Gift shops keep asking us for a desk ornament that seems to move for ever, and I want us to make one: a battery-driven kinetic pendulum. It rocks on a small stand, and a second piece inside it tumbles right over, stops and turns back without settling into a pattern. Nothing that drives it may show. Plan on 100,000 a year.

It should stand on a patch of desk no more than 110 mm across and be no taller than 260 mm. The moving parts may reach out past the base. Keep it under 250 g with batteries. The swing should look calm: at least 30 degrees each way, right to the end of a set of batteries, and 0.6 to 1.5 seconds there and back. A light push starts it and a hand stops it. I don't want a switch, and it mustn't drain the batteries while it stands still. Use ordinary household batteries that people can change without tools, and make a set last at least ten days of running day and night.

It ships in a gift box that is 40 mm deep inside, so it has to come apart. The buyer puts it together by hand, without tools, and shouldn't be able to fit anything the wrong way round. It lives in dry rooms, and we'll sell it for ages 14 and up.

## Design

**What the brief comes down to**

The drive must be hidden, draw nothing at rest and leave the pendulum free to lift off. The moving parts weigh about 34 g (wire oval 9, drive magnet 7, rotor 9, the rest 9). The drive magnet's pull on the steel below it adds an estimated 0.6 N at most, so each support carries up to about 0.5 N. Knocks by hands will be the harder load.

**Moving it without showing how**

1. **A coil under the deck kicks a magnet in the bob.** A motor at the pivot would need leads up a thin upright and a coupling that comes apart for packing. The coil needs neither.
2. **The pendulum switches its own kick.** A sense winding of 4,700 turns feels the magnet pass and turns on a transistor. This sends current through a 700-turn drive winding, which pushes the departing magnet. At rest the base sits at the emitter's voltage and no current flows, so no switch is needed. If the transistor fails shorted, the 54 ohm drive winding limits the current to 6 / 54 = 0.11 A.
3. **Four AA cells in series.** A kick of about 0.1 A for 0.02 s takes 2 mC. Two kicks in each 0.8 s swing average 5 mA, and 2,500 mAh then lasts 500 h, or 21 days. AAA cells of about 1,100 mAh would last 9 days. Two AA cells would have to give more than twice the current for the same coil power, and would last 10 at most.

**A calm swing on a short stand**

4. **The frame reaches above its pivot.** A plain pendulum 100 mm long takes 0.63 s, which leaves almost nothing for the magnet's pull, and that shortens it. An oval of 2 mm wire, 45 x 153 mm on its centre line, with a crown ball on top, adds inertia above the axis. The centre of mass lies about 30 mm below the axis and the inertia is about 159,000 g·mm², so the period is 2π√(159,000 / (34 × 30 × 9,810)) = 0.8 s.
5. **Stub axles roll in open seats.** The 2 mm stubs drop through slots in the uprights into seats 2.3 mm wide, 108 mm above the deck. A screwed pivot would need a tool. Beads outside the uprights limit sideways play to about 1.5 mm each way.
6. **The bob is cut flat below.** Its 32.5 mm ball is flattened 11.5 mm under its centre. That leaves 2.7 mm over the deck, where a full ball would foul it. The magnet, 15 x 5 mm, lies 6.4 mm above the coil's core.

**A tumble that does not repeat**

7. **A two-ball rotor turns inside the oval, 5.3 mm above the swing axis.** A magnet in a small cup at the oval's foot, hidden under a thin black disc, repels the magnet in each ball that passes. The meetings fall at different points of the swing, so the rotor speeds up, stops or reverses. The balls clear the disc by 2.4 mm.
8. **One ball is heavier.** A balanced rotor could stop with both balls out of the cup's reach. The gold ball has a second 0.28 g magnet at 61 mm, which gives 17 g·mm of unbalance. Friction is about 9 g × 0.8 mm × 0.2 = 1.4 g·mm, so that ball comes back to the cup.
9. **The axle is held by the oval's own spring.** Its ends run in brass sockets with 0.6 mm of end play. The oval is opened by 1.7 mm to let it in, at an estimated 150 MPa against a yield of 235.

**A base built round the cells**

10. **The cells lie side by side under the coil.** The height adds up as floor 1.5, cell bay 14.8, roof 1.5, coil stand 5, coil 6, gap 0.4 and deck 1.8: 31 mm. The stand keeps the drive magnet 19 mm above the cells' steel cans; without it they would lie 14 mm away and brake the magnet about four times as hard. The frame round the battery door measures 89 mm over its corners, which sets the shell's 91.4 mm inside and 95 mm outside.
11. **The uprights plug in.** Each tenon snaps between springy lips under the deck. A key 7 mm off the middle stops an upright that is turned the wrong way. The blades are 2 mm thick and thicken to 3.2 at the foot.
12. **The battery door hooks in at one end** and has a U-shaped latch for a fingernail at the other.

**Making 100,000 a year**

- **Shell, plate, door and uprights:** injection-moulded ABS, with draft on most deep walls and catches formed through openings so that no slides are needed. The uprights are moulded lying flat and gated on the hidden tenon.
- **Balls and bob:** ABS halves with 1.5 mm walls and a locating lip. The coloured ones are vacuum-metallised and lacquered. Hollow balls keep the mass down.
- **Cup, beads and bob lid:** moulded ABS, the first two with short blind holes.
- **Bobbin:** moulded PA6. Two slides form the winding's room.
- **Oval, stem and rotor axle:** S235 wire, CNC-bent. Stubs, crown pin and rotor arm are cut straight. They are resistance-welded in jigs, then plated in black nickel.
- **Sockets and core:** cold-headed brass and soft steel.
- **Contacts:** 0.4 mm DC01 strip from a progressive die, nickel-plated.
- **Cell springs:** coiled spring steel, 8 mm free. At 1.8 N/mm they press with 3.4 to 5.8 N on cells 49.2 to 50.5 mm long.
- **Kick board:** FR4, 36 x 11 x 1 mm. Its transistor is bought, and is not drawn.
- **Bought:** magnets, AA cells, six 2.2 x 6.5 tapping screws, four adhesive feet, the cup's adhesive disc of black polyester, winding wire and leads.

**Putting it together**

1. Glue the core into the bobbin, wind it and tie the four ends to its posts.
2. Crimp the springs on their contacts and press all contacts into the tray.
3. Solder the leads, screw down the board, glue in the coil and solder its ends.
4. Screw the plate into the shell and stick on the feet.
5. Weld stubs, pin and stem to the oval. Solder in the sockets and size the oval to a gauge. Weld the rotor's arm to its axle. Plate both assemblies.
6. Check the poles, glue the magnets into the bob and the rotor's balls, weld the lid over the bob's magnet, and close bob and balls. Glue them, the cup and the beads to their wires, close the crown over its pin, glue the last magnet into the cup and stick the black disc over it.
7. Oil the axle's ends, spread the oval and spring the rotor in.
8. The buyer plugs in the uprights, fits the cells and door, and hangs the pendulum.

**Check against the brief**

- Height up to 260 mm: met, 239.
- Patch up to 110 mm: met, 95.
- Under 250 g: met, about 215 with cells.
- Box 40 mm deep: met. The thickest item is the pendulum, 32.5 over the bob, if the packing holds the rotor flat in the frame.
- No switch, no drain at rest: met.
- Hidden drive: met. The coil, the cells and the bob's magnet are shut in, and the black disc covers the cup's whole top, where the magnet's face would show from above.
- Assembly without tools: met by the snaps and the open seats.
- Nothing fitted the wrong way round: met for the uprights by the keys and for the door by its 14 mm latch, which can't enter the tabs' 5.4 mm windows, and the pendulum works either way round. A cell put in backwards should touch no plus contact: the tray's end walls stand 53.8 / 2 = 26.9 mm from its middle and the contacts' tips 28.5 − 0.4 − 0.9 = 27.2, so the flat end stops 0.3 short. To be tested with several makes, as the bridge contacts have that wall beside them on one side only.
- Battery change without tools: the latch should open at about 4 N; to be tested.
- Ten days on a set: to be tested. At 4 to 8 mA the estimate is 13 to 26 days.
- 30 degrees each way: **missed at the end of a set.** With cells 14 mm under the magnet, estimates are 35 to 65 degrees on fresh cells and 17 to 40 on spent ones if the cells have hard steel cans, which brake the magnet. At the 19 mm that the coil's stand gives, their cans meet half its field and brake it about a quarter as hard, at the same kick. But from 17 to 30 degrees the swing's energy grows (1 − cos 30°) / (1 − cos 17°) = 3.1 times, so all the braking together should fall to a third, and that is sure only if the cans cause nearly all of it. Several makes of cell must be run down to find out. If the swing falls short, a stronger kick has to be worked out, which the model doesn't have; the cells' life leaves some room for it.
- Period of 0.6 to 1.5 s: not yet shown for normal swings, as the 0.8 s leaves out the pull on the drive magnet, and **missed in that same corner**, where small swings may fall to 0.5 s with cells 14 mm under the magnet. At 19 mm the cans pull it less, but the coil's core pulls as before. How much each of them shortens the swing has still to be worked out, and timed in the same trials. If the period falls short, a heavier crown ball would lengthen it; its weight would then have to be worked out.
- Tumbling right over: there is room for it; the behaviour is to be tested.
- A light push to start: to be tested.
- A hand stops it: met, as a magnet held still induces nothing in the sense winding and gets no kick.
- Dry rooms: met, as the steel pieces we make are plated with nickel or zinc.

**Weak spots still open**

- A knock of about 9 N at an upright's top bends its blade (40 MPa × 20.4 mm³ / 95 mm). The socket's lips may give sooner, and the snap may hold only lightly. Their strength and grip have to be worked out before release, and the lips thickened or the barb deepened if they fall short.
- A fall from a desk will bend the rotor arm and the stem, which then need straightening by hand. Thicker wire would resist better but look heavier. Which of the two you prefer I have still to ask you.
- The drive magnet is far too strong for a small child's toy, and a fall may open the bob's glued seam. A lid with 1 mm walls, welded into the bob bottom, therefore keeps the magnet enclosed by itself; drop tests must prove this. The 14+ age limit has to stay.

I won't release the model that follows until the sockets' lips are shown to be strong enough and to grip, the lid has passed its drop tests and spent cells hold the swing at 30 degrees or more and its period at 0.6 s or more.

design.py (build123d, millimetres) builds the pieces and their assembly, and ends with product, the parts list, where each made piece names the folder of its shop programs. Its other words: bodies: what moves as one, the first standing still; joins: how the copies of a body hold; joints: a tree, each at 0 in the pose drawn; lifts_off: kept on by its weight, or free to be pulled out; cables: drawn only; order: each copy with the way it comes from, and how far; show: about six seconds of the product at work; in_place: wound, tied or threaded where it sits; yearly: how many are made in a year; spec: the ratings, loads, sizes and flows of such a product; turn: leaves its place by turning.

FILE: design.py
"""Kinetic pendulum desk toy: a coil in the base kicks the bob, a magnet on the frame nudges the rotor."""
from math import atan2, cos, degrees, radians, sin, sqrt, tan

from build123d import *


# Fits, and the edge break on wire ends
SLIP, GLUE, PLAY, EDGE = 0.1, 0.15, 0.2, 0.2
SET_DOWN = 0.3  # crossed wires sink so far into each other as they are welded, and are bent to allow for it
TOUCH = 0.04  # the wire work is drawn as it lies in the jig, just touching

# Base shell; heights in the base count from its rim
BASE_D, DECK_D, BASE_H, DECK_EDGE_R = 95, 91, 31, 1.2
WALL, DRAFT = 1.8, 1
FOOT_D, FOOT_H, FOOT_X, FOOT_Y = 8, 1, 35.5, 20
SCREW_D, SCREW_L, PILOT_D, CLEAR_D, BOSS_D = 2.2, 6.5, 1.75, 2.5, 4.6  # tapping screws
BOSS_X, BOSS_Y, BOSS_Z, RIB = 13, 37.5, 22.5, 1

# Uprights, and their sockets in the deck
UPRIGHT_X, UPRIGHT_H, ROOT_W, HEAD_W = 32.5, 125, 32, 27
BLADE_T, ROOT_T, ROOT_H = 2, 3.2, 30
SLOT_W, WINDOW_D, WINDOW_UP = 4, 10, 5.5
SEAT_D = 2.3  # the stub's seat in the window's floor
CRESCENT_W, CRESCENT_UP, CRESCENT_IN, CRESCENT_OUT, CRESCENT_DEEP, HORN_W = 19, 3, 11.5, 16.5, 0.5, 1
TENON_W, SLIT, LIP_T = 29, 1, 1.2
TENON_H, LIP_H, BARB, BARB_LAND, BARB_H, PINCH = 11.5, 9.5, 0.4, 0.3, 1.8, 0.2
KEY_Y, KEY_W, KEY_H, KEY_MOUTH = 7, 1.5, 1.3, 2.6

# Bottom plate and cell tray; the bays take AA cells, IEC LR6, up to 14.5 x 50.5
PLATE_D, PLATE_T, WELL_D = 90.8, 1.5, 5.6
CELL_D, CELL_L, CELL_PITCH = 14.3, 50.3, 14.8
BAY_W, BAY_L, BAY_R, TRAY_L, DIVIDER_L, DIVIDER_H = 59.6, 53.8, 7, 60, 36, 4.6
DOOR_W, DOOR_L, DOOR_R = 61.4, 66, 5  # the door's recess
GATE_ROOM, GATE_POCKET_W = 0.5, 6  # added to the play, for the vestiges of the plate's and the door's gates
TAB_X, TAB_W, TAB_L, TAB_T = 5.5, 5, 2.4, 1.2
LATCH_W, LATCH_H, LATCH_T, LATCH_SPAN, LATCH_R = 14, 12, 1.2, 4.2, 1.8
LATCH_BARB, LATCH_LAND, LATCH_RAMP, NAIL_D = 1, 0.5, 3.5, 6
LATCH_ROOT = LATCH_T + PLAY - DOOR_L / 2
LATCH_TIP = LATCH_ROOT - LATCH_SPAN
CELL_Z, ROOF_Z = PLATE_T + CELL_PITCH / 2, 2 * PLATE_T + CELL_PITCH
CELL_X = [(i - 1.5) * CELL_PITCH for i in range(4)]

# Contacts and their springs
STRIP_T, CONTACT_W, CONTACT_H, CONTACT_Y, CONTACT_LAP, OPENING_L = 0.4, 9, 9, 28.5, 1.2, 2
TOOTH, TOOTH_Y, TOOTH_L, BITE = 0.4, 2, 2, 0.2
DIMPLE_D, DIMPLE_H, COLLAR_D, COLLAR_H = 3, 0.9, 3.8, 1
TAIL_W, TAIL_L, EYE_D, EYE_UP = 3, 8, 1.5, 11
SPRING_D, SPRING_WIRE, SPRING_FREE = 5.4, 0.5, 8
SPRING_L = 2 * (CONTACT_Y - STRIP_T) - DIMPLE_H - CELL_L

# Kick coil and board
BOBBIN_D, BOBBIN_H, HUB_D, FLANGE_T, FLANGE_ROOT = 30, 6, 8.4, 0.8, 1
CORE_D, CORE_EDGE, WINDING_D, SEAT_H = 6, 0.4, 24, 0.8
STAND_H = 5  # lifts coil and pendulum off the cells, whose steel cans brake the drive magnet
TIE_R, TIE_PITCH, NOTCH_D = 13.2, 14, 1.6  # four tie posts in the upper flange, their pitch in degrees
BOARD_W, BOARD_L, BOARD_T, BOARD_Y = 36, 11, 1, 22.5
POST_H, POST_UNDER, POST_EDGE = 1.8, 2.9, 0.8  # the board's posts, over and under the tray's roof
LEAD_PADS, COIL_PADS = [(-9, 2.7), (9, 2.7)], [(x, -3) for x in (-5.4, -1.8, 1.8, 5.4)]  # plus, minus; sense and drive windings
DRIVE_OHMS, SENSE_OHMS, VOLTS = 54, 2450, 6  # 700 turns of 0.1 under 4700 turns of 0.05, wound the same way

# Pendulum; the swing axis lies at y = 0, and the oval one wire behind it
WIRE_D, OVAL_W, OVAL_H, OVAL_UP = 2, 45, 153, 5.3
AXIS_UP, STUB_X, BEAD_X, BEAD_D = 108, 20.5, 36.5, 5.5
SOCKET_D, SOCKET_L, CUP_D, CUP_H, CUP_R = 3.5, 5, 9, 4.2, 1
COVER_T = 0.2  # the black disc that hides the cup's magnet
CROWN_D, BOB_D, BOB_FLAT, BOB_EDGE_R, BOB_GAP = 16.5, 32.5, 11.5, 2, 2.7
STEM_R, STEM_ANGLE = 3, 40
BORE_D, BORE_L, END_PLAY = 1.9, 2.2, 0.6  # the empty frame is sized to a gauge between the bores' floors
BUTT_DOWN = 43  # the oval's butt weld lies so far below a socket, where spreading the oval does not bend it
GRIP, BEAD_GRIP, CUP_GRIP = 5.5, 3.5, 3  # how deep the wires sit
SKIN, RIM_T, LAP_T, LAP_H, LAP_ARC, SLEEVE_D, POCKET_H = 1.5, 1, 0.9, 1.2, 120, 4.2, 0.8  # inside the balls
# Two NdFeB discs, which both repel the ferrite ones in the rotor; all but the drive magnet stay under the toy limit, flux index 50
DRIVE_MAGNET, NUDGE_MAGNET, ROTOR_MAGNET = (15, 5), (6, 0.6), (7, 1.5)

ROD_D, BALL_D, ARM_R, ROTOR_POSE = 1.6, 25, 53, 61.5
KINK_R, KINK_ANGLE = 3.5, 25

DECK_Z = FOOT_H + BASE_H
AXIS_Z = DECK_Z + AXIS_UP
OVAL_Y, OVAL_Z, CUP_Y = WIRE_D - TOUCH, AXIS_Z + OVAL_UP, WIRE_D - SET_DOWN
BOB_Z = DECK_Z + BOB_GAP + BOB_FLAT
CROWN_Z = OVAL_Z + (OVAL_H + WIRE_D + CROWN_D) / 2
SOCKET_X = (OVAL_W - WIRE_D) / 2 + TOUCH
STUB_L = BEAD_X - BEAD_D / 2 + BEAD_GRIP - STUB_X
PIN_L = GRIP + TOUCH
ARM_L = 2 * (ARM_R - BALL_D / 2 + GRIP)
AXLE_L = 2 * (SOCKET_X - SOCKET_L + BORE_L) - END_PLAY
STEM_L = OVAL_Z - OVAL_H / 2 - (BOB_Z + BOB_D / 2 - GRIP)
BOARD_Z, COIL_Z = ROOF_Z + POST_H, ROOF_Z + STAND_H
TIE_Z = COIL_Z + BOBBIN_H - FLANGE_ROOT
LEAN = tan(radians(DRAFT))
TENON_TAPER = LEAN * TENON_H / 2
# The socket is wider than the tenon at the deck, and narrower at the ends of its lips
THROAT = ROOT_T - LEAN * LIP_H - PINCH
THROAT_DRAFT = degrees(atan2((ROOT_T + SLIP - THROAT) / 2, LIP_H))
UP = (Align.CENTER, Align.CENTER, Align.MIN)


def joggle(offset, radius, angle):
    """Two opposite bends that shift a wire sideways: the straight between them, and their length along the wire."""
    a = radians(angle)
    straight = (offset - 2 * radius * (1 - cos(a))) / sin(a)
    return straight, 2 * radius * sin(a) + straight * cos(a)


STEM_SLANT, STEM_RISE = joggle(CUP_Y, STEM_R, STEM_ANGLE)
KINK_SLANT, KINK_RUN = joggle(ROD_D - SET_DOWN, KINK_R, KINK_ANGLE)
CUP_Z = OVAL_Z - OVAL_H / 2 + STEM_RISE
BOSSES = [(i * BOSS_X, j * BOSS_Y) for i in (-1, 1) for j in (-1, 1)]
POSTS = [(i * CELL_PITCH, BOARD_Y) for i in (-1, 1)]
# Where the contacts stand: the middle of the back face, with z toward the cells
BACK = [Plane.XZ.location * Pos(x, CELL_Z, -CONTACT_Y) for x in (CELL_X[0], 0, CELL_X[3])]
FRONT = [Rot(Z=180) * Plane.XZ.location * Pos(x, CELL_Z, -CONTACT_Y) for x in (CELL_PITCH, -CELL_PITCH)]


def make_shell():
    slope = (BASE_D - DECK_D) / 2 / BASE_H
    ceiling, slot_x = BASE_H - WALL, UPRIGHT_X - ROOT_T / 2
    lip_z = BASE_H - LIP_H
    with BuildPart() as shell:
        Cone(BASE_D / 2, DECK_D / 2, BASE_H, align=UP)
        fillet(shell.edges().sort_by(Axis.Z)[-1], DECK_EDGE_R)
        Cone(BASE_D / 2 - WALL, BASE_D / 2 - WALL - slope * ceiling, ceiling, align=UP, mode=Mode.SUBTRACT)
        fillet(shell.edges().filter_by(GeomType.CIRCLE).filter_by_position(Axis.Z, ceiling - 0.1, ceiling + 0.1), WALL / 3)
        # Screw bosses, each tied to the wall by a rib
        with BuildSketch(Plane.XY.offset(BOSS_Z)):
            with Locations(BOSSES):
                Circle(BOSS_D / 2)
        extrude(amount=ceiling - BOSS_Z, taper=-DRAFT)
        with BuildSketch(Plane.XY.offset(BOSS_Z + 1)):
            for x, y in BOSSES:
                with Locations(Pos(x, y) * Rot(Z=degrees(atan2(y, x)))):
                    Rectangle(DECK_D / 2 - Vector(x, y).length - WALL / 3, RIB, align=(Align.MIN, Align.CENTER))
        extrude(amount=ceiling - BOSS_Z - 1, taper=-DRAFT / 2)
        with Locations([(x, y, BOSS_Z) for x, y in BOSSES]):
            Cone(PILOT_D / 2, (PILOT_D - LEAN * (ceiling - BOSS_Z)) / 2, ceiling - BOSS_Z, align=UP, mode=Mode.SUBTRACT)
        # Tapered sockets for the uprights: a cross slit at each end frees the lips
        with BuildSketch(Plane.XY.offset(lip_z)):
            with GridLocations(2 * slot_x, 0, 2, 1):
                Rectangle(THROAT + 2 * LIP_T, TENON_W + PLAY + 2 * LIP_T)
        extrude(amount=ceiling - lip_z, taper=-THROAT_DRAFT)
        with BuildSketch(Plane.XY.offset(lip_z)):
            with GridLocations(2 * slot_x, 0, 2, 1):
                Rectangle(THROAT, TENON_W + PLAY)
                with GridLocations(0, TENON_W + PLAY - SLIT, 1, 2):
                    Rectangle(THROAT + 2 * LIP_T, SLIT)
        extrude(amount=LIP_H, taper=-THROAT_DRAFT, mode=Mode.SUBTRACT)
        # A barb on each inner lip catches the tenon; its underside slopes, so that a firm pull frees it
        with BuildSketch(Plane.XZ):
            with Locations((slot_x - THROAT / 2, lip_z)):
                Polygon((-BARB, 0), (0, 0), (BARB, BARB), (BARB, BARB + BARB_LAND), (-BARB / 2, BARB_H), align=None)
            mirror(about=Plane.YZ)
        extrude(amount=TENON_W / 2 - 2 * SLIT, both=True)
        # A key off the middle of each outer lip lets the tenon in one way round only
        with BuildSketch(Plane.XY.offset(lip_z)):
            with PolarLocations(slot_x + THROAT / 2 - KEY_H, 2):
                with Locations((0, KEY_Y)):
                    Rectangle(KEY_H + LIP_T / 2, KEY_W, align=(Align.MIN, Align.CENTER))
        extrude(amount=LIP_H, taper=DRAFT / 2)
    return shell.part


def make_upright():
    """Lies on its outer face, with the shoulders at y = 0."""
    seat_y, head_y = AXIS_UP + (SEAT_D - WIRE_D) / 2, UPRIGHT_H - HEAD_W / 2
    with BuildPart() as upright:
        with BuildSketch():
            Polygon((-ROOT_W / 2, 0), (ROOT_W / 2, 0), (HEAD_W / 2, head_y), (-HEAD_W / 2, head_y), align=None)
            with Locations((0, head_y)):
                Circle(HEAD_W / 2)
            Rectangle(TENON_W, TENON_H, align=(Align.CENTER, Align.MAX))
            with Locations((-KEY_Y, 0)):  # the notch for the socket's key
                Polygon((-KEY_MOUTH / 2, -TENON_H), (KEY_MOUTH / 2, -TENON_H), (KEY_W / 2, 0), (-KEY_W / 2, 0), align=None, mode=Mode.SUBTRACT)
            # The stub drops through the slot and the window into its seat
            with Locations((0, AXIS_UP + WINDOW_UP)):
                Circle(WINDOW_D / 2, mode=Mode.SUBTRACT)
                Rectangle(SLOT_W, HEAD_W, align=(Align.CENTER, Align.MIN), mode=Mode.SUBTRACT)
            with Locations((0, seat_y + SEAT_D / 2)):
                SlotOverall(2 * SEAT_D, SEAT_D, rotation=90, mode=Mode.SUBTRACT)
        extrude(amount=ROOT_T)
        # The blade thins above its root
        with BuildSketch(Plane.YZ):
            Polygon((0, ROOT_T), (ROOT_H, BLADE_T), (UPRIGHT_H, BLADE_T), (UPRIGHT_H, ROOT_T), align=None)
            # The tenon's taper, lead-in and groove for the barb, whose lower flank slopes at 45 degrees
            Polygon((0, 0), (-TENON_H, TENON_TAPER), (-TENON_H, 0), align=None)
            Polygon((0, ROOT_T), (-TENON_H, ROOT_T), (-TENON_H, ROOT_T - TENON_TAPER), align=None)
            Polygon((-TENON_H, ROOT_T - 2 * BARB), (4 * BARB - TENON_H, ROOT_T), (-TENON_H, ROOT_T), align=None)
            with Locations((-LIP_H - TENON_TAPER, ROOT_T)):
                deep = BARB + TENON_TAPER + PLAY
                Polygon((0, 0), (deep, -deep), (BARB_H, -deep), (BARB_H, 0), align=None)
        extrude(amount=ROOT_W, both=True, mode=Mode.SUBTRACT)
        # A sunken crescent under the window
        with BuildSketch(Plane.XY.offset(BLADE_T)):
            with Locations((0, AXIS_UP + CRESCENT_UP)):
                Ellipse(CRESCENT_W / 2, CRESCENT_OUT)
                Ellipse(CRESCENT_W / 2 - HORN_W, CRESCENT_IN, mode=Mode.SUBTRACT)
                Rectangle(HEAD_W, HEAD_W, align=(Align.CENTER, Align.MIN), mode=Mode.SUBTRACT)
        extrude(amount=-CRESCENT_DEEP, mode=Mode.SUBTRACT)
    return upright.part


def tray_block(width, length, height, radius):
    """A drafted block on the plate, with its upper edges rounded along the cells."""
    with BuildPart() as block:
        with BuildSketch(Plane.XY.offset(PLATE_T)):
            Rectangle(width, length)
        extrude(amount=height, taper=DRAFT)
        fillet(block.edges().group_by(Axis.Z)[-1].filter_by(Axis.Y), radius)
    return block.part


def make_plate():
    well_h, gap_y, post_l = BOSS_Z - PLATE_T, TRAY_L / 2 + PLAY, POST_UNDER + PLATE_T + POST_H
    with BuildPart() as post:
        Cylinder(BOSS_D / 2, post_l, align=UP)
        chamfer(post.edges().sort_by(Axis.Z)[0], POST_EDGE)
    with BuildPart() as plate:
        with BuildSketch():
            Circle(PLATE_D / 2)
            with Locations((PLATE_D / 2, 0)):  # a flat keeps the gate's vestige off the shell
                Rectangle(2 * GATE_ROOM, PLATE_D, mode=Mode.SUBTRACT)
        extrude(amount=PLATE_T)
        with BuildSketch(Plane.XY.offset(PLATE_T)):
            RectangleRounded(DOOR_W + 2 * PLATE_T, DOOR_L + 2 * PLATE_T, DOOR_R + PLATE_T)
        extrude(amount=PLATE_T)
        add(tray_block(BAY_W + 2 * PLATE_T, TRAY_L, ROOF_Z - PLATE_T, BAY_R + PLATE_T))
        add(tray_block(BAY_W, BAY_L, CELL_PITCH, BAY_R), mode=Mode.SUBTRACT)
        with BuildSketch():
            RectangleRounded(DOOR_W, DOOR_L, DOOR_R)
            with Locations((DOOR_W / 2, 0)):  # a pocket takes the vestige of the door's gate
                Rectangle(2 * GATE_ROOM, GATE_POCKET_W)
        extrude(amount=PLATE_T, mode=Mode.SUBTRACT)
        # Dividers between the cells
        with BuildSketch(Plane.XY.offset(ROOF_Z - PLATE_T - DIVIDER_H)):
            with GridLocations(CELL_PITCH, 0, 3, 1):
                Rectangle(RIB, DIVIDER_L)
        extrude(amount=DIVIDER_H, taper=-DRAFT)
        # Wedge-shaped slots for the contacts, each open toward the cells between two lips
        top = CELL_Z + CONTACT_H / 2
        for place, cells in zip(BACK + FRONT, (1, 2, 1, 2, 2)):
            width = CONTACT_W + (cells - 1) * CELL_PITCH
            end = Plane(place * Pos(0, CONTACT_H / 2, (STRIP_T + SLIP) / 2) * Rot(X=90))
            with BuildSketch(end):
                Rectangle(width + 2 * (TOOTH - BITE), STRIP_T + SLIP)
            extrude(amount=top - PLATE_T, taper=-DRAFT / 2, mode=Mode.SUBTRACT)
            with BuildSketch(end):
                Rectangle(width - 2 * CONTACT_LAP, OPENING_L, align=(Align.CENTER, Align.MIN))
            extrude(amount=top - PLATE_T, taper=-DRAFT / 2, mode=Mode.SUBTRACT)
        with Locations([(x, CONTACT_Y, top) for x in CELL_X[::3]]):
            Box(TAIL_W + 2 * PLAY, OPENING_L, ROOF_Z - top, align=(Align.CENTER, Align.MAX, Align.MIN), mode=Mode.SUBTRACT)
        # Windows for the door's tabs and latch, and a notch for a fingernail
        with BuildSketch(Plane.XY.offset(PLATE_T)):
            with Locations([(x, gap_y) for x in (-TAB_X, TAB_X)]):
                Rectangle(TAB_W + 2 * PLAY, 2 * TAB_L, align=(Align.CENTER, Align.MIN))
        extrude(amount=PLATE_T, mode=Mode.SUBTRACT)
        with BuildSketch():
            with Locations((0, -gap_y)):
                Rectangle(LATCH_W + 2 * PLAY, PLAY - LATCH_TIP - gap_y, align=(Align.CENTER, Align.MAX))
            with Locations((0, LATCH_TIP)):
                Circle(NAIL_D / 2)
        extrude(amount=2 * PLATE_T, mode=Mode.SUBTRACT)
        # Screw wells
        with Locations(BOSSES):
            Cone(WELL_D / 2 + PLATE_T, WELL_D / 2 + PLATE_T - LEAN * BOSS_Z, BOSS_Z, align=UP)
            Cone(WELL_D / 2, WELL_D / 2 - LEAN * well_h, well_h, align=UP, mode=Mode.SUBTRACT)
            Cylinder(CLEAR_D / 2, BOSS_Z, align=UP, mode=Mode.SUBTRACT)
        # Posts for the board, whose chamfered ends shroud the screws' tips between the cells
        with Locations([(x, y, ROOF_Z - PLATE_T - POST_UNDER) for x, y in POSTS]):
            add(post)
            Cylinder(PILOT_D / 2, post_l, align=UP, mode=Mode.SUBTRACT)
        # The coil's stand: a ring that centres the coil, and crossed ribs that carry it
        seat, ring_h = BOBBIN_D / 2 + GLUE, STAND_H + SEAT_H
        with Locations((0, 0, ROOF_Z)):
            Cone(seat + RIB, seat + RIB - LEAN * ring_h, ring_h, align=UP)
            Cone(seat - LEAN * ring_h, seat, ring_h, align=UP, mode=Mode.SUBTRACT)
        for turn in (0, 90):
            with BuildSketch(Plane.XY.offset(ROOF_Z)):
                Rectangle(2 * seat + RIB, RIB, rotation=turn)
            extrude(amount=STAND_H, taper=DRAFT / 2)
    return plate.part


def latch_outline(inset):
    """An arch whose legs splay for draft."""
    mid, leg, r = (LATCH_ROOT + LATCH_TIP) / 2, LATCH_SPAN / 2 - inset, LATCH_R - inset
    with BuildSketch() as arch:
        with Locations((mid, 0)):
            Polygon((-leg, 0), (leg, 0), (leg, PLATE_T), (r, LATCH_H - LATCH_R), (-r, LATCH_H - LATCH_R), (-leg, PLATE_T), align=None)
        with Locations((mid, LATCH_H - LATCH_R)):
            Circle(r)
    return arch.sketch


def make_door():
    with BuildPart() as door:
        with BuildSketch():
            RectangleRounded(DOOR_W - 2 * PLAY, DOOR_L - 2 * PLAY, DOOR_R - PLAY)
        extrude(amount=PLATE_T)
        # Two tabs hook over the plate; their heels stand clear of the tray, so that the tilted door slides out
        with Locations([(x, DOOR_L / 2 - PLAY - TAB_T, PLATE_T) for x in (-TAB_X, TAB_X)]):
            Box(TAB_W, TAB_L, PLAY + TAB_T, align=(Align.CENTER, Align.MIN, Align.MIN))
        with Locations((0, DOOR_L / 2 - PLAY, PLATE_T)):
            Box(DOOR_W, TAB_L, PLAY, align=(Align.CENTER, Align.MIN, Align.MIN), mode=Mode.SUBTRACT)
        # U-shaped latch: its free leg carries the barb, and stops against the other leg before it is overbent
        with BuildSketch(Plane.YZ):
            add(latch_outline(0))
            add(latch_outline(LATCH_T), mode=Mode.SUBTRACT)
            with Locations((LATCH_TIP, PLATE_T + PLAY)):
                Polygon((-LATCH_BARB, 0), (LATCH_T / 2, 0), (LATCH_T / 2, LATCH_RAMP), (-LATCH_BARB, LATCH_LAND), align=None)
        extrude(amount=LATCH_W / 2, both=True)
    return door.part


def contact_outline(cells, tail):
    """Two teeth on each edge bite into the slot; a bridge fits either way up."""
    x, y = (CONTACT_W + (cells - 1) * CELL_PITCH) / 2, CONTACT_H / 2
    side = [(x, -y)]
    for t in (-TOOTH_Y, TOOTH_Y):
        side += [(x, t - TOOTH_L / 2), (x + TOOTH, t - TOOTH / 2), (x + TOOTH, t + TOOTH / 2), (x, t + TOOTH_L / 2)]
    side += [(x, y)] + ([(TAIL_W / 2, y), (TAIL_W / 2, y + TAIL_L)] if tail else [])
    return side + [(-u, v) for u, v in reversed(side)]

def contact(dimples, collars):
    """A dimple meets a cell's plus, a collar carries the spring for its minus; a lone contact has a solder tail."""
    cells = len(dimples + collars)
    with BuildPart() as plate:
        with BuildSketch() as blank:
            Polygon(*contact_outline(cells, cells == 1), align=None)
            fillet(blank.vertices(), STRIP_T / 2)
            with Locations((0, EYE_UP if cells == 1 else 0)):
                Circle(EYE_D / 2, mode=Mode.SUBTRACT)
        extrude(amount=STRIP_T)
        for x in dimples:
            for z, mode in ((STRIP_T, Mode.ADD), (0, Mode.SUBTRACT)):
                with Locations((x, 0, z)):
                    Cone(DIMPLE_D / 2 + DIMPLE_H, DIMPLE_D / 2, DIMPLE_H, align=UP, mode=mode)
        for x in collars:
            with Locations((x, 0)):
                Cylinder((COLLAR_D + STRIP_T) / 2, STRIP_T + COLLAR_H, align=UP)
                Cylinder(COLLAR_D / 2, STRIP_T + COLLAR_H, align=UP, mode=Mode.SUBTRACT)
    return plate.part


def make_bridge():
    return contact([CELL_PITCH / 2], [-CELL_PITCH / 2])


def make_plus_terminal():
    return contact([0], [])


def make_minus_terminal():
    return contact([], [0])


def tube(outer, inner, length):
    with BuildPart() as ring:
        with BuildSketch():
            Circle(outer / 2)
            Circle(inner / 2, mode=Mode.SUBTRACT)
        extrude(amount=length)
    return ring.part


def rod(d, length, edge=EDGE):
    with BuildPart() as bar:
        Cylinder(d / 2, length, align=UP)
        chamfer(bar.edges().filter_by(GeomType.CIRCLE), edge)
    return bar.part


def make_spring():
    return tube(SPRING_D, SPRING_D - 2 * SPRING_WIRE, SPRING_L)

def make_bobbin():
    """Each end of the windings is folded and twisted into a cord, and tied round the post that faces its pad."""
    bore, rim, hub = (CORE_D + GLUE) / 2, BOBBIN_D / 2, HUB_D / 2
    lower = [(bore, 0), (rim, 0), (rim, FLANGE_T), (hub, FLANGE_ROOT)]
    with BuildPart() as bobbin:
        with BuildSketch(Plane.XZ):
            Polygon(*lower, *[(r, BOBBIN_H - z) for r, z in reversed(lower)], align=None)
        revolve()
        # Keyhole notches leave the posts between them; the middle one runs on to the hub, and leads the buried ends out
        with BuildSketch(Plane.XY.offset(BOBBIN_H)):
            with PolarLocations(TIE_R, 5, 90 - 2 * TIE_PITCH, 5 * TIE_PITCH):
                Circle(NOTCH_D / 2)
                Rectangle(rim, SLIT, align=(Align.MIN, Align.CENTER))
            with Locations((0, hub + SLIP)):
                Rectangle(SLIT, rim, align=(Align.CENTER, Align.MIN))
        extrude(amount=-FLANGE_ROOT, mode=Mode.SUBTRACT)
    return bobbin.part


def make_core():
    return rod(CORE_D, BOBBIN_H, CORE_EDGE)


def make_winding():
    return tube(WINDING_D, HUB_D, BOBBIN_H - 2 * FLANGE_ROOT)


def make_board():
    with BuildPart() as board:
        with BuildSketch():
            Rectangle(BOARD_W, BOARD_L)
            with Locations([(x, 0) for x, _ in POSTS]):
                Circle(CLEAR_D / 2, mode=Mode.SUBTRACT)
        extrude(amount=BOARD_T)
    return board.part


def make_oval():
    with BuildPart() as oval:
        with BuildSketch(Plane.XZ, mode=Mode.PRIVATE) as shape:
            SlotOverall(OVAL_H, OVAL_W, rotation=90)
        with BuildSketch(Plane.XY):
            with Locations((OVAL_W / 2, 0)):
                Circle(WIRE_D / 2)
        sweep(path=shape.sketch.wire())
    return oval.part


def make_stub():
    return rod(WIRE_D, STUB_L)


def make_crown_pin():
    return rod(WIRE_D, PIN_L)


def make_stem():
    """Crosses the oval at z = 0, then steps back into the oval's plane to carry the cup."""
    lead = STEM_R * tan(radians(STEM_ANGLE / 2))
    with BuildPart() as stem:
        with BuildLine(Plane.YZ):
            FilletPolyline((0, -STEM_L), (0, lead), (CUP_Y, STEM_RISE - lead), (CUP_Y, STEM_RISE + CUP_GRIP), radius=STEM_R)
        with BuildSketch(Plane.XY.offset(-STEM_L)):
            Circle(WIRE_D / 2)
        sweep()
        chamfer(stem.faces().filter_by(GeomType.PLANE).edges(), EDGE)
    return stem.part


def make_socket():
    with BuildPart() as socket:
        Cylinder(SOCKET_D / 2, SOCKET_L, align=UP)
        chamfer(socket.edges().filter_by(GeomType.CIRCLE), EDGE)
        with Locations((0, 0, SOCKET_L)):
            CounterSinkHole(BORE_D / 2, BORE_D / 2 + EDGE, BORE_L, 90)
    return socket.part


def make_axle():
    """The kink lets the arm cross on the axis, once the weld has sunk it in."""
    with BuildPart() as axle:
        with BuildLine():
            run = Line((-AXLE_L / 2, 0), (-KINK_RUN, 0))
            for way in (-1, 1):
                run = JernArc(run @ 1, run % 1, KINK_R, KINK_ANGLE * (-1 if way < 0 else 2))
                run = PolarLine(run @ 1, KINK_SLANT, direction=run % 1)
            run = JernArc(run @ 1, run % 1, KINK_R, -KINK_ANGLE)
            Line(run @ 1, (AXLE_L / 2, 0))
        with BuildSketch(Plane.YZ.offset(-AXLE_L / 2)):
            Circle(ROD_D / 2)
        sweep()
        chamfer(axle.faces().filter_by(GeomType.PLANE).edges(), EDGE)
    return axle.part


def make_arm():
    return rod(ROD_D, ARM_L)


def make_bead():
    with BuildPart() as bead:
        Sphere(BEAD_D / 2)
        with Locations((0, 0, BEAD_D / 2)):
            Hole((WIRE_D + GLUE) / 2, BEAD_GRIP)
    return bead.part


def make_cup():
    with BuildPart() as cup:
        Cylinder(CUP_D / 2, CUP_H, align=UP)
        fillet(cup.edges().sort_by(Axis.Z)[0], CUP_R)
        with Locations((0, 0, CUP_H)):
            Hole((NUDGE_MAGNET[0] + PLAY) / 2, NUDGE_MAGNET[1])
        Cylinder((WIRE_D + GLUE) / 2, CUP_GRIP, align=UP, mode=Mode.SUBTRACT)  # the stem's hole is blind
    return cup.part


def lip_outline(r):
    """The section of the lip by which one half of a ball locates the other."""
    lap = r - RIM_T - SLIP
    with BuildSketch() as lip:
        Polygon((lap - LAP_T, -LAP_H), (lap, -LAP_H), (lap, 0), (r, 0), (lap - LAP_T - LEAN * r, r - LAP_H), align=None)
    return lip.sketch


def ball_base(d, wire):
    """The half of a ball that is glued on its wire."""
    r = d / 2
    end, sleeve = r - GRIP - RIM_T, SLEEVE_D / 2
    with BuildPart() as half:
        with BuildSketch(Plane.XZ) as section:
            Circle(r)
            Circle(r - SKIN, mode=Mode.SUBTRACT)
            Rectangle(r, r, align=Align.MIN, mode=Mode.INTERSECT)
            add(lip_outline(r))
            Polygon((0, end), (sleeve - LEAN * GRIP, end), (sleeve, r), (0, r), align=None)  # sleeve
            Circle(r, mode=Mode.INTERSECT)
            fillet(section.vertices().sort_by_distance((sleeve, r - SKIN))[0], SKIN / 3)
        revolve()
        with Locations((0, 0, r)):
            CounterSinkHole((wire + GLUE) / 2, wire / 2 + 2 * EDGE, GRIP, 90)
    return half.part


def magnet_floor(d, height, magnet):
    """How far from a ball's centre its magnet lies."""
    return min(height - SKIN, sqrt((d / 2 - SKIN) ** 2 - (magnet[0] / 2 + PLAY) ** 2))


def ball_cap(d, height, magnet=None):
    """The half that closes a ball, flat where it is lower than its radius, with a pocket if it takes a magnet."""
    r = d / 2
    with BuildPart() as half:
        with BuildSketch(Plane.XZ):
            Circle(r)
            with BuildSketch(mode=Mode.SUBTRACT):
                Circle(r - SKIN)
                if magnet:
                    floor = magnet_floor(d, height, magnet)
                    Rectangle(d, 2 * (floor - POCKET_H), mode=Mode.INTERSECT)
                    Rectangle(magnet[0] + PLAY, 2 * floor)
                Rectangle(d - 2 * RIM_T, 2 * (LAP_H + GLUE))
            Rectangle(r, height, align=Align.MIN, mode=Mode.INTERSECT)
        revolve()
    return half.part


def make_crown_half():
    """Two of these close over the pin, with their seam in the oval's plane; the lip of each enters the other."""
    r = CROWN_D / 2
    with BuildPart() as half:
        add(ball_cap(CROWN_D, r))
        with BuildSketch(Plane.XZ.rotated((0, 0, -LAP_ARC / 2))):
            add(lip_outline(r))
            Circle(r - RIM_T / 2, mode=Mode.INTERSECT)
        revolve(revolution_arc=LAP_ARC)
        # A rib beds the pin
        with BuildPart():
            with BuildSketch():
                with Locations((0, -r)):
                    Rectangle(RIB, GRIP + RIM_T, align=(Align.CENTER, Align.MIN))
            extrude(amount=r, taper=-DRAFT / 2)
            Sphere(r - RIM_T / 2, mode=Mode.INTERSECT)
        with Locations(Plane.XZ.offset(r)):
            CounterSinkHole((WIRE_D + GLUE) / 2, WIRE_D / 2 + 2 * EDGE, GRIP, 90)
    return half.part


def make_ball_base():
    return ball_base(BALL_D, ROD_D)


def make_ball_cap():
    return ball_cap(BALL_D, BALL_D / 2, ROTOR_MAGNET)


def make_bob_top():
    return ball_base(BOB_D, WIRE_D)


def make_bob_bottom():
    with BuildPart() as half:
        add(ball_cap(BOB_D, BOB_FLAT, DRIVE_MAGNET))
        fillet(half.faces().sort_by(Axis.Z)[-1].edges(), BOB_EDGE_R)
    return half.part


def make_bob_lid():
    """Stands over the drive magnet, welded down by its rim, and keeps it enclosed if the bob's seam opens."""
    inner, deep = DRIVE_MAGNET[0] / 2 + PLAY, DRIVE_MAGNET[1] - POCKET_H + PLAY
    outer = inner + RIM_T
    with BuildPart() as lid:
        Cone(outer + LEAN * deep, outer, deep + RIM_T, align=UP)
        Cone(inner + LEAN * deep, inner, deep, align=UP, mode=Mode.SUBTRACT)
    return lid.part


def make_cell():  # AA
    with BuildPart() as cell:
        add(rod(CELL_D, CELL_L - 1.2, 0.4))
        Cylinder(2.55, CELL_L, align=UP)
    return cell.part


def make_screw():
    r = SCREW_D / 2
    with BuildPart() as screw:
        with BuildSketch(Plane.XZ):
            Polygon((0, -SCREW_L), (0.2, -SCREW_L), (r, 1.8 - SCREW_L), (r, 0), (2.1, 0), (2.1, 1.1), (1.4, 1.8), (0, 1.8), align=None)
        revolve()
    return screw.part


def make_foot():
    with BuildPart() as foot:
        with Locations((0, 0, -FOOT_H)):
            Cone(3.35, FOOT_D / 2, FOOT_H, align=UP)
    return foot.part


if __name__ == "__main__":
    base, flip, sides = Pos(Z=FOOT_H), Rot(X=180), (Rot(), Rot(Z=180))
    coil, board = base * Pos(Z=COIL_Z), base * Pos(0, BOARD_Y, BOARD_Z)
    # The cells lie head to tail, in series through the bridges
    bridges = [base * BACK[1], *[base * at * Rot(Z=180) for at in FRONT]]
    bays = [base * Pos(x, 0, CELL_Z) * Rot(X=90 if i % 2 else -90) * Pos(Z=STRIP_T - CONTACT_Y) for i, x in enumerate(CELL_X)]
    swing, middle = Pos(Z=AXIS_Z), Pos(0, OVAL_Y, OVAL_Z)
    crown, bob, cup = Pos(0, OVAL_Y, CROWN_Z), Pos(Z=BOB_Z), Pos(0, CUP_Y, CUP_Z)
    rotor = middle * Rot(X=-ROTOR_POSE)
    arm = rotor * Pos(Y=SET_DOWN - TOUCH)
    pink, gold = arm * Pos(Z=ARM_R), arm * flip * Pos(Z=ARM_R)
    pocket = Pos(Z=magnet_floor(BALL_D, BALL_D / 2, ROTOR_MAGNET)) * flip
    upright, bridge, spring, cell, screw, foot = make_upright(), make_bridge(), make_spring(), make_cell(), make_screw(), make_foot()
    stub, bead, socket, inner, outer = make_stub(), make_bead(), make_socket(), make_ball_base(), make_ball_cap()
    crown_half, magnet = make_crown_half(), rod(*ROTOR_MAGNET)
    assembly = Compound(children=[
        base * make_shell(),  # Base shell-1
        base * make_plate(),  # Bottom plate-1
        base * make_door(),  # Battery door-1
        *[base * Pos(x, y, BOSS_Z - PLATE_T) * flip * screw for x, y in BOSSES],  # Screw
        *[base * Pos(x, y, BOARD_Z + BOARD_T) * screw for x, y in POSTS],  # Screw
        *[base * at * foot for at in GridLocations(2 * FOOT_X, 2 * FOOT_Y, 2, 2)],  # Foot
        *[side * Plane((UPRIGHT_X, 0, DECK_Z), (0, -1, 0), (-1, 0, 0)).location * upright for side in sides],  # Upright
        base * BACK[0] * make_plus_terminal(),  # Plus terminal-1
        base * BACK[2] * make_minus_terminal(),  # Minus terminal-1
        *[at * bridge for at in bridges],  # Bridge contact
        *[at * spring for at in bays],  # Cell spring
        *[at * Pos(Z=SPRING_L) * cell for at in bays],  # Cell
        coil * make_bobbin(),  # Bobbin-1
        coil * make_core(),  # Core-1
        coil * Pos(Z=FLANGE_ROOT) * make_winding(),  # Winding-1
        board * make_board(),  # Board-1
        middle * make_oval(),  # Oval-1
        *[swing * side * Pos(X=STUB_X) * Rot(Y=90) * stub for side in sides],  # Stub axle
        *[swing * side * Pos(X=BEAD_X) * Rot(Y=-90) * bead for side in sides],  # Bead
        *[middle * side * Pos(X=SOCKET_X) * Rot(Y=-90) * socket for side in sides],  # Socket
        crown * Pos(Z=-CROWN_D / 2 - TOUCH) * make_crown_pin(),  # Crown pin-1
        *[crown * side * Rot(X=90) * crown_half for side in sides],  # Crown half
        Pos(Z=OVAL_Z - OVAL_H / 2) * make_stem(),  # Stem-1
        cup * make_cup(),  # Cup-1
        cup * Pos(Z=CUP_H - NUDGE_MAGNET[1]) * rod(*NUDGE_MAGNET, EDGE / 2),  # Nudge magnet-1
        cup * Pos(Z=CUP_H) * rod(CUP_D, COVER_T, COVER_T / 4),  # Cover disc-1
        bob * make_bob_top(),  # Bob top-1
        bob * flip * make_bob_bottom(),  # Bob bottom-1
        bob * Pos(Z=-magnet_floor(BOB_D, BOB_FLAT, DRIVE_MAGNET)) * rod(*DRIVE_MAGNET),  # Drive magnet-1
        bob * Pos(Z=POCKET_H - magnet_floor(BOB_D, BOB_FLAT, DRIVE_MAGNET)) * make_bob_lid(),  # Bob lid-1
        rotor * make_axle(),  # Rotor axle-1
        arm * Pos(Z=-ARM_L / 2) * make_arm(),  # Rotor arm-1
        pink * flip * inner,  # Pink base-1
        pink * outer,  # Pink cap-1
        gold * flip * inner,  # Gold base-1
        gold * outer,  # Gold cap-1
        *[at * magnet for at in (pink * pocket, gold * pocket, gold * pocket * Pos(Z=ROTOR_MAGNET[1]))],  # Rotor magnet
    ])


def made(folder, material, finish):
    return {"folder": folder, "material": material, "finish": finish}


def step(copies, way, travel):
    return {"put": copies.split(", "), "from": list(way), "travel": travel}


def group(name, first, *steps):
    return {"group": name, "steps": [{"put": [first]}, *steps]}


def lead(d, finish, *points):
    return {"d": d, "finish": finish, "through": [["base", [x, y, FOOT_H + z], way] for x, y, z, way in points]}


BLACK, GLOSS, PLATED = "#242426 plastic", "#0c0c0c plastic", "#101010 nickel"  # the wire work is black nickel
PINK, GOLD, GREEN = "#e030d0 chrome", "#e8d8a0 chrome", "#109060 chrome"  # vacuum aluminium under tinted lacquer
STEEL = "mild steel S235"
RIGHT, LEFT, AHEAD, BEHIND, ABOVE, BELOW = (1, 0, 0), (-1, 0, 0), (0, -1, 0), (0, 1, 0), (0, 0, 1), (0, 0, -1)
TO_PINK = Vector(0, sin(radians(ROTOR_POSE)), cos(radians(ROTOR_POSE)))
SPRING_ON = ["Bridge contact-2", "Bridge contact-1", "Bridge contact-3", "Minus terminal-1"]
FRAME_PARTS = ["Stub axle-1", "Stub axle-2", "Socket-1", "Socket-2", "Crown pin-1", "Stem-1"]

product = {
    "name": "Kinetic pendulum desk toy",
    "yearly": 100000,
    "pieces": {
        "Base shell": made("shell", "ABS", BLACK),
        "Bottom plate": made("plate", "ABS", BLACK),
        "Battery door": made("door", "ABS", BLACK),
        "Upright": made("upright", "ABS", GLOSS),
        "Plus terminal": made("plus_terminal", "steel DC01", "nickel"),
        "Minus terminal": made("minus_terminal", "steel DC01", "nickel"),
        "Bridge contact": made("bridge", "steel DC01", "nickel"),
        "Cell spring": made("spring", "spring steel", "nickel"),
        "Bobbin": made("bobbin", "PA6", "white plastic"),
        "Core": made("core", "cold-heading steel C10C", "zinc steel"),
        "Board": made("board", "FR4", "green"),
        "Oval": made("oval", STEEL, PLATED),
        "Stub axle": made("stub", STEEL, PLATED),
        "Socket": made("socket", "brass C260", PLATED),
        "Crown pin": made("crown_pin", STEEL, PLATED),
        "Stem": made("stem", STEEL, PLATED),
        "Rotor axle": made("axle", STEEL, PLATED),
        "Rotor arm": made("arm", STEEL, PLATED),
        "Bead": made("bead", "ABS", GLOSS),
        "Cup": made("cup", "ABS", GLOSS),
        "Crown half": made("crown_half", "ABS", GLOSS),
        "Bob top": made("bob_top", "ABS", GREEN),
        "Bob bottom": made("bob_bottom", "ABS", GREEN),
        "Bob lid": made("bob_lid", "ABS", BLACK),
        "Pink base": made("ball_base", "ABS", PINK),
        "Pink cap": made("ball_cap", "ABS", PINK),
        "Gold base": made("ball_base", "ABS", GOLD),
        "Gold cap": made("ball_cap", "ABS", GOLD),
        # Only the wire is bought: it is wound on the bobbin, and drawn as one plain ring
        "Winding": {"bought": f"enamelled copper wire, wound as drive coil {DRIVE_OHMS} ohm and sense coil {SENSE_OHMS} ohm", "material": "copper", "finish": "copper", "grams": 6.6},
        "Drive magnet": {"bought": "MAGNET {}x{}".format(*DRIVE_MAGNET)},
        "Nudge magnet": {"bought": "MAGNET {}x{}".format(*NUDGE_MAGNET)},
        "Rotor magnet": {"bought": "ferrite disc magnet {} x {}".format(*ROTOR_MAGNET), "material": "ferrite", "finish": "dark grey ceramic", "grams": 0.28},
        "Cell": {"bought": "CELL AA", "grams": 23},
        "Screw": {"bought": f"TAPPING {SCREW_D}x{SCREW_L}"},
        "Foot": {"bought": f"FOOT {FOOT_D}x{FOOT_H}"},
        "Cover disc": {"bought": f"self-adhesive polyester disc {CUP_D} x {COVER_T}", "material": "PET", "finish": GLOSS, "grams": 0.02},
    },
    "bodies": {
        "base": ["Base shell-1"],
        "pendulum": ["Oval-1", *FRAME_PARTS, "Bead-1", "Bead-2", "Crown half-1", "Crown half-2", "Cup-1", "Nudge magnet-1", "Cover disc-1", "Bob top-1", "Bob bottom-1", "Drive magnet-1", "Bob lid-1"],
        "rotor": ["Rotor axle-1", "Rotor arm-1", "Pink base-1", "Pink cap-1", "Gold base-1", "Gold cap-1", "Rotor magnet-1", "Rotor magnet-2", "Rotor magnet-3"],
    },
    "joins": [
        ["Battery door-1", "Bottom plate-1", "snap"],  # a fingernail frees the latch and the door swings out; it has no joint
        *[[f"Upright-{i}", "Base shell-1", "snap"] for i in (1, 2)],
        *[[f"Foot-{i}", "Bottom plate-1", "glue"] for i in (1, 2, 3, 4)],
        # The contacts' teeth bite into the sides of their slots
        *[[name, "Bottom plate-1", "press"] for name in ["Plus terminal-1", *SPRING_ON]],
        # Each collar's rim is flared over the spring's end coil; it is drawn straight
        *[[f"Cell spring-{i + 1}", name, "crimp"] for i, name in enumerate(SPRING_ON)],
        ["Core-1", "Bobbin-1", "glue"], ["Winding-1", "Bobbin-1", "linked"], ["Bobbin-1", "Bottom plate-1", "glue"],
        # Resistance welds, and silver solder for the brass sockets, which a gauge bar holds in line. The oval's ends are
        # butt-welded first; it is drawn as a closed ring
        *[[name, "Oval-1", "solder" if "Socket" in name else "weld"] for name in FRAME_PARTS], ["Rotor arm-1", "Rotor axle-1", "weld"],
        *[[f"Bead-{i}", f"Stub axle-{i}", "glue"] for i in (1, 2)],
        ["Crown half-1", "Crown pin-1", "glue"], ["Crown half-2", "Crown pin-1", "glue"], ["Crown half-1", "Crown half-2", "glue"],
        ["Cup-1", "Stem-1", "glue"], ["Nudge magnet-1", "Cup-1", "glue"], ["Cover disc-1", "Cup-1", "glue"],
        ["Bob top-1", "Stem-1", "glue"], ["Bob bottom-1", "Bob top-1", "glue"], ["Drive magnet-1", "Bob bottom-1", "glue"],
        ["Bob lid-1", "Bob bottom-1", "weld"],  # ultrasonic
        ["Pink base-1", "Rotor arm-1", "glue"], ["Pink cap-1", "Pink base-1", "glue"], ["Rotor magnet-1", "Pink cap-1", "glue"],
        ["Gold base-1", "Rotor arm-1", "glue"], ["Gold cap-1", "Gold base-1", "glue"], ["Rotor magnet-2", "Gold cap-1", "glue"],
        ["Rotor magnet-3", "Rotor magnet-2", "glue"],
    ],
    "joints": [
        {"name": "swing", "type": "hinge", "on": "base", "moves": "pendulum", "at": [0, 0, AXIS_Z], "axis": RIGHT, "lifts_off": True},
        {"name": "tumble", "type": "hinge", "on": "pendulum", "moves": "rotor", "at": [0, OVAL_Y, OVAL_Z], "axis": RIGHT},
    ],
    "cables": [
        *[lead(1, colour, (x, CONTACT_Y - STRIP_T, CELL_Z + EYE_UP, AHEAD), ((x + u) / 2, BOARD_Y + v + 1.5, ROOF_Z + 1, (-x, 0, 0)), (u, BOARD_Y + v, BOARD_Z, ABOVE))
          for colour, x, (u, v) in zip(("red plastic", "black plastic"), CELL_X[::3], LEAD_PADS)],
        # The coil's twisted ends pass their tie posts and are soldered from above, once board and bobbin are fixed
        *[lead(0.2, "copper", (u, sqrt(WINDING_D ** 2 / 4 - u * u), TIE_Z, BEHIND), (u, sqrt(BOBBIN_D ** 2 / 4 - u * u), TIE_Z, BEHIND),
               (u, BOARD_Y + v, BOARD_Z + BOARD_T, BELOW)) for u, v in COIL_PADS],
    ],

    "order": [
        group("coil", "Bobbin-1", step("Core-1", ABOVE, 10), {"put": ["Winding-1"], "in_place": "wound"}),
        *[group(f"contact {i + 1}", name, step(f"Cell spring-{i + 1}", AHEAD if i % 2 else BEHIND, 10)) for i, name in enumerate(SPRING_ON)],
        group("bob", "Bob bottom-1", step("Drive magnet-1", ABOVE, 20), step("Bob lid-1", ABOVE, 20), step("Bob top-1", ABOVE, 10)),
        group("pink", "Pink cap-1", step("Rotor magnet-1", -TO_PINK, 20), step("Pink base-1", -TO_PINK, 10)),
        group("gold", "Gold cap-1", step("Rotor magnet-2", TO_PINK, 20), step("Rotor magnet-3", TO_PINK, 20), step("Gold base-1", TO_PINK, 10)),
        # The frame and the rotor's cross are joined, cleaned and plated apart, before any plastic goes on
        group("rotor", "Rotor axle-1", step("Rotor arm-1", TO_PINK.cross(Vector(RIGHT)), 10), step("@pink", TO_PINK, 15), step("@gold", -TO_PINK, 15)),
        group("pendulum", "Oval-1", step("Stub axle-1, Stub axle-2, Stem-1", AHEAD, 10), step("Crown pin-1", ABOVE, 10), step("Socket-1, Socket-2", BEHIND, 10),
              step("Crown half-1", AHEAD, 12), step("Crown half-2", BEHIND, 12), step("Cup-1", ABOVE, 10), step("Nudge magnet-1", ABOVE, 10), step("Cover disc-1", ABOVE, 10),
              step("@bob", BELOW, 15), step("Bead-1", RIGHT, 10), step("Bead-2", LEFT, 10),
              # One oiled end of the axle goes to the floor of its socket, and the oval is sprung open by 1.7 to pass the other
              {"put": ["@rotor"], "turn": {"at": [(AXLE_L - BORE_L) / 2, OVAL_Y, OVAL_Z], "axis": ABOVE, "angle": -4.5}, "path": [[-2.5, 0.2, 0], [0, 70, 0]]}),
        {"put": ["Bottom plate-1"]},
        step("Plus terminal-1", BELOW, 25),
        *[step(f"@contact {i}", BELOW, 25) for i in (1, 2, 3, 4)],
        step("Board-1", ABOVE, 15),
        step("Screw-5, Screw-6", ABOVE, 15),
        step("@coil", ABOVE, 15),
        step("Base shell-1", ABOVE, 30),
        step("Screw-1, Screw-2, Screw-3, Screw-4", BELOW, 30),
        step("Foot-1, Foot-2, Foot-3, Foot-4", BELOW, 10),
        step("Upright-1, Upright-2", ABOVE, 15),
        step("Cell-1, Cell-2, Cell-3, Cell-4", BELOW, 20),
        {"put": ["Battery door-1"], "turn": {"at": [0, DOOR_L / 2 - PLAY, FOOT_H + PLATE_T / 2], "axis": RIGHT, "angle": 12}, "path": [[0, -0.9, -0.2], [0, 0, -10]]},
        step("@pendulum", ABOVE, 130),
    ],
    "show": [{"move": {"swing": swing, "tumble": tumble}, "seconds": 0.4}
             for swing, tumble in zip([-35, *[45, -45] * 6, 45, 0], [20, 110, 220, 330, 440, 550, 620, 540, 430, 320, 210, 130, 190, 280, 360])],
    "spec": {"volts": VOLTS, "size": [BASE_D, None, 240], "grams": 215},
}
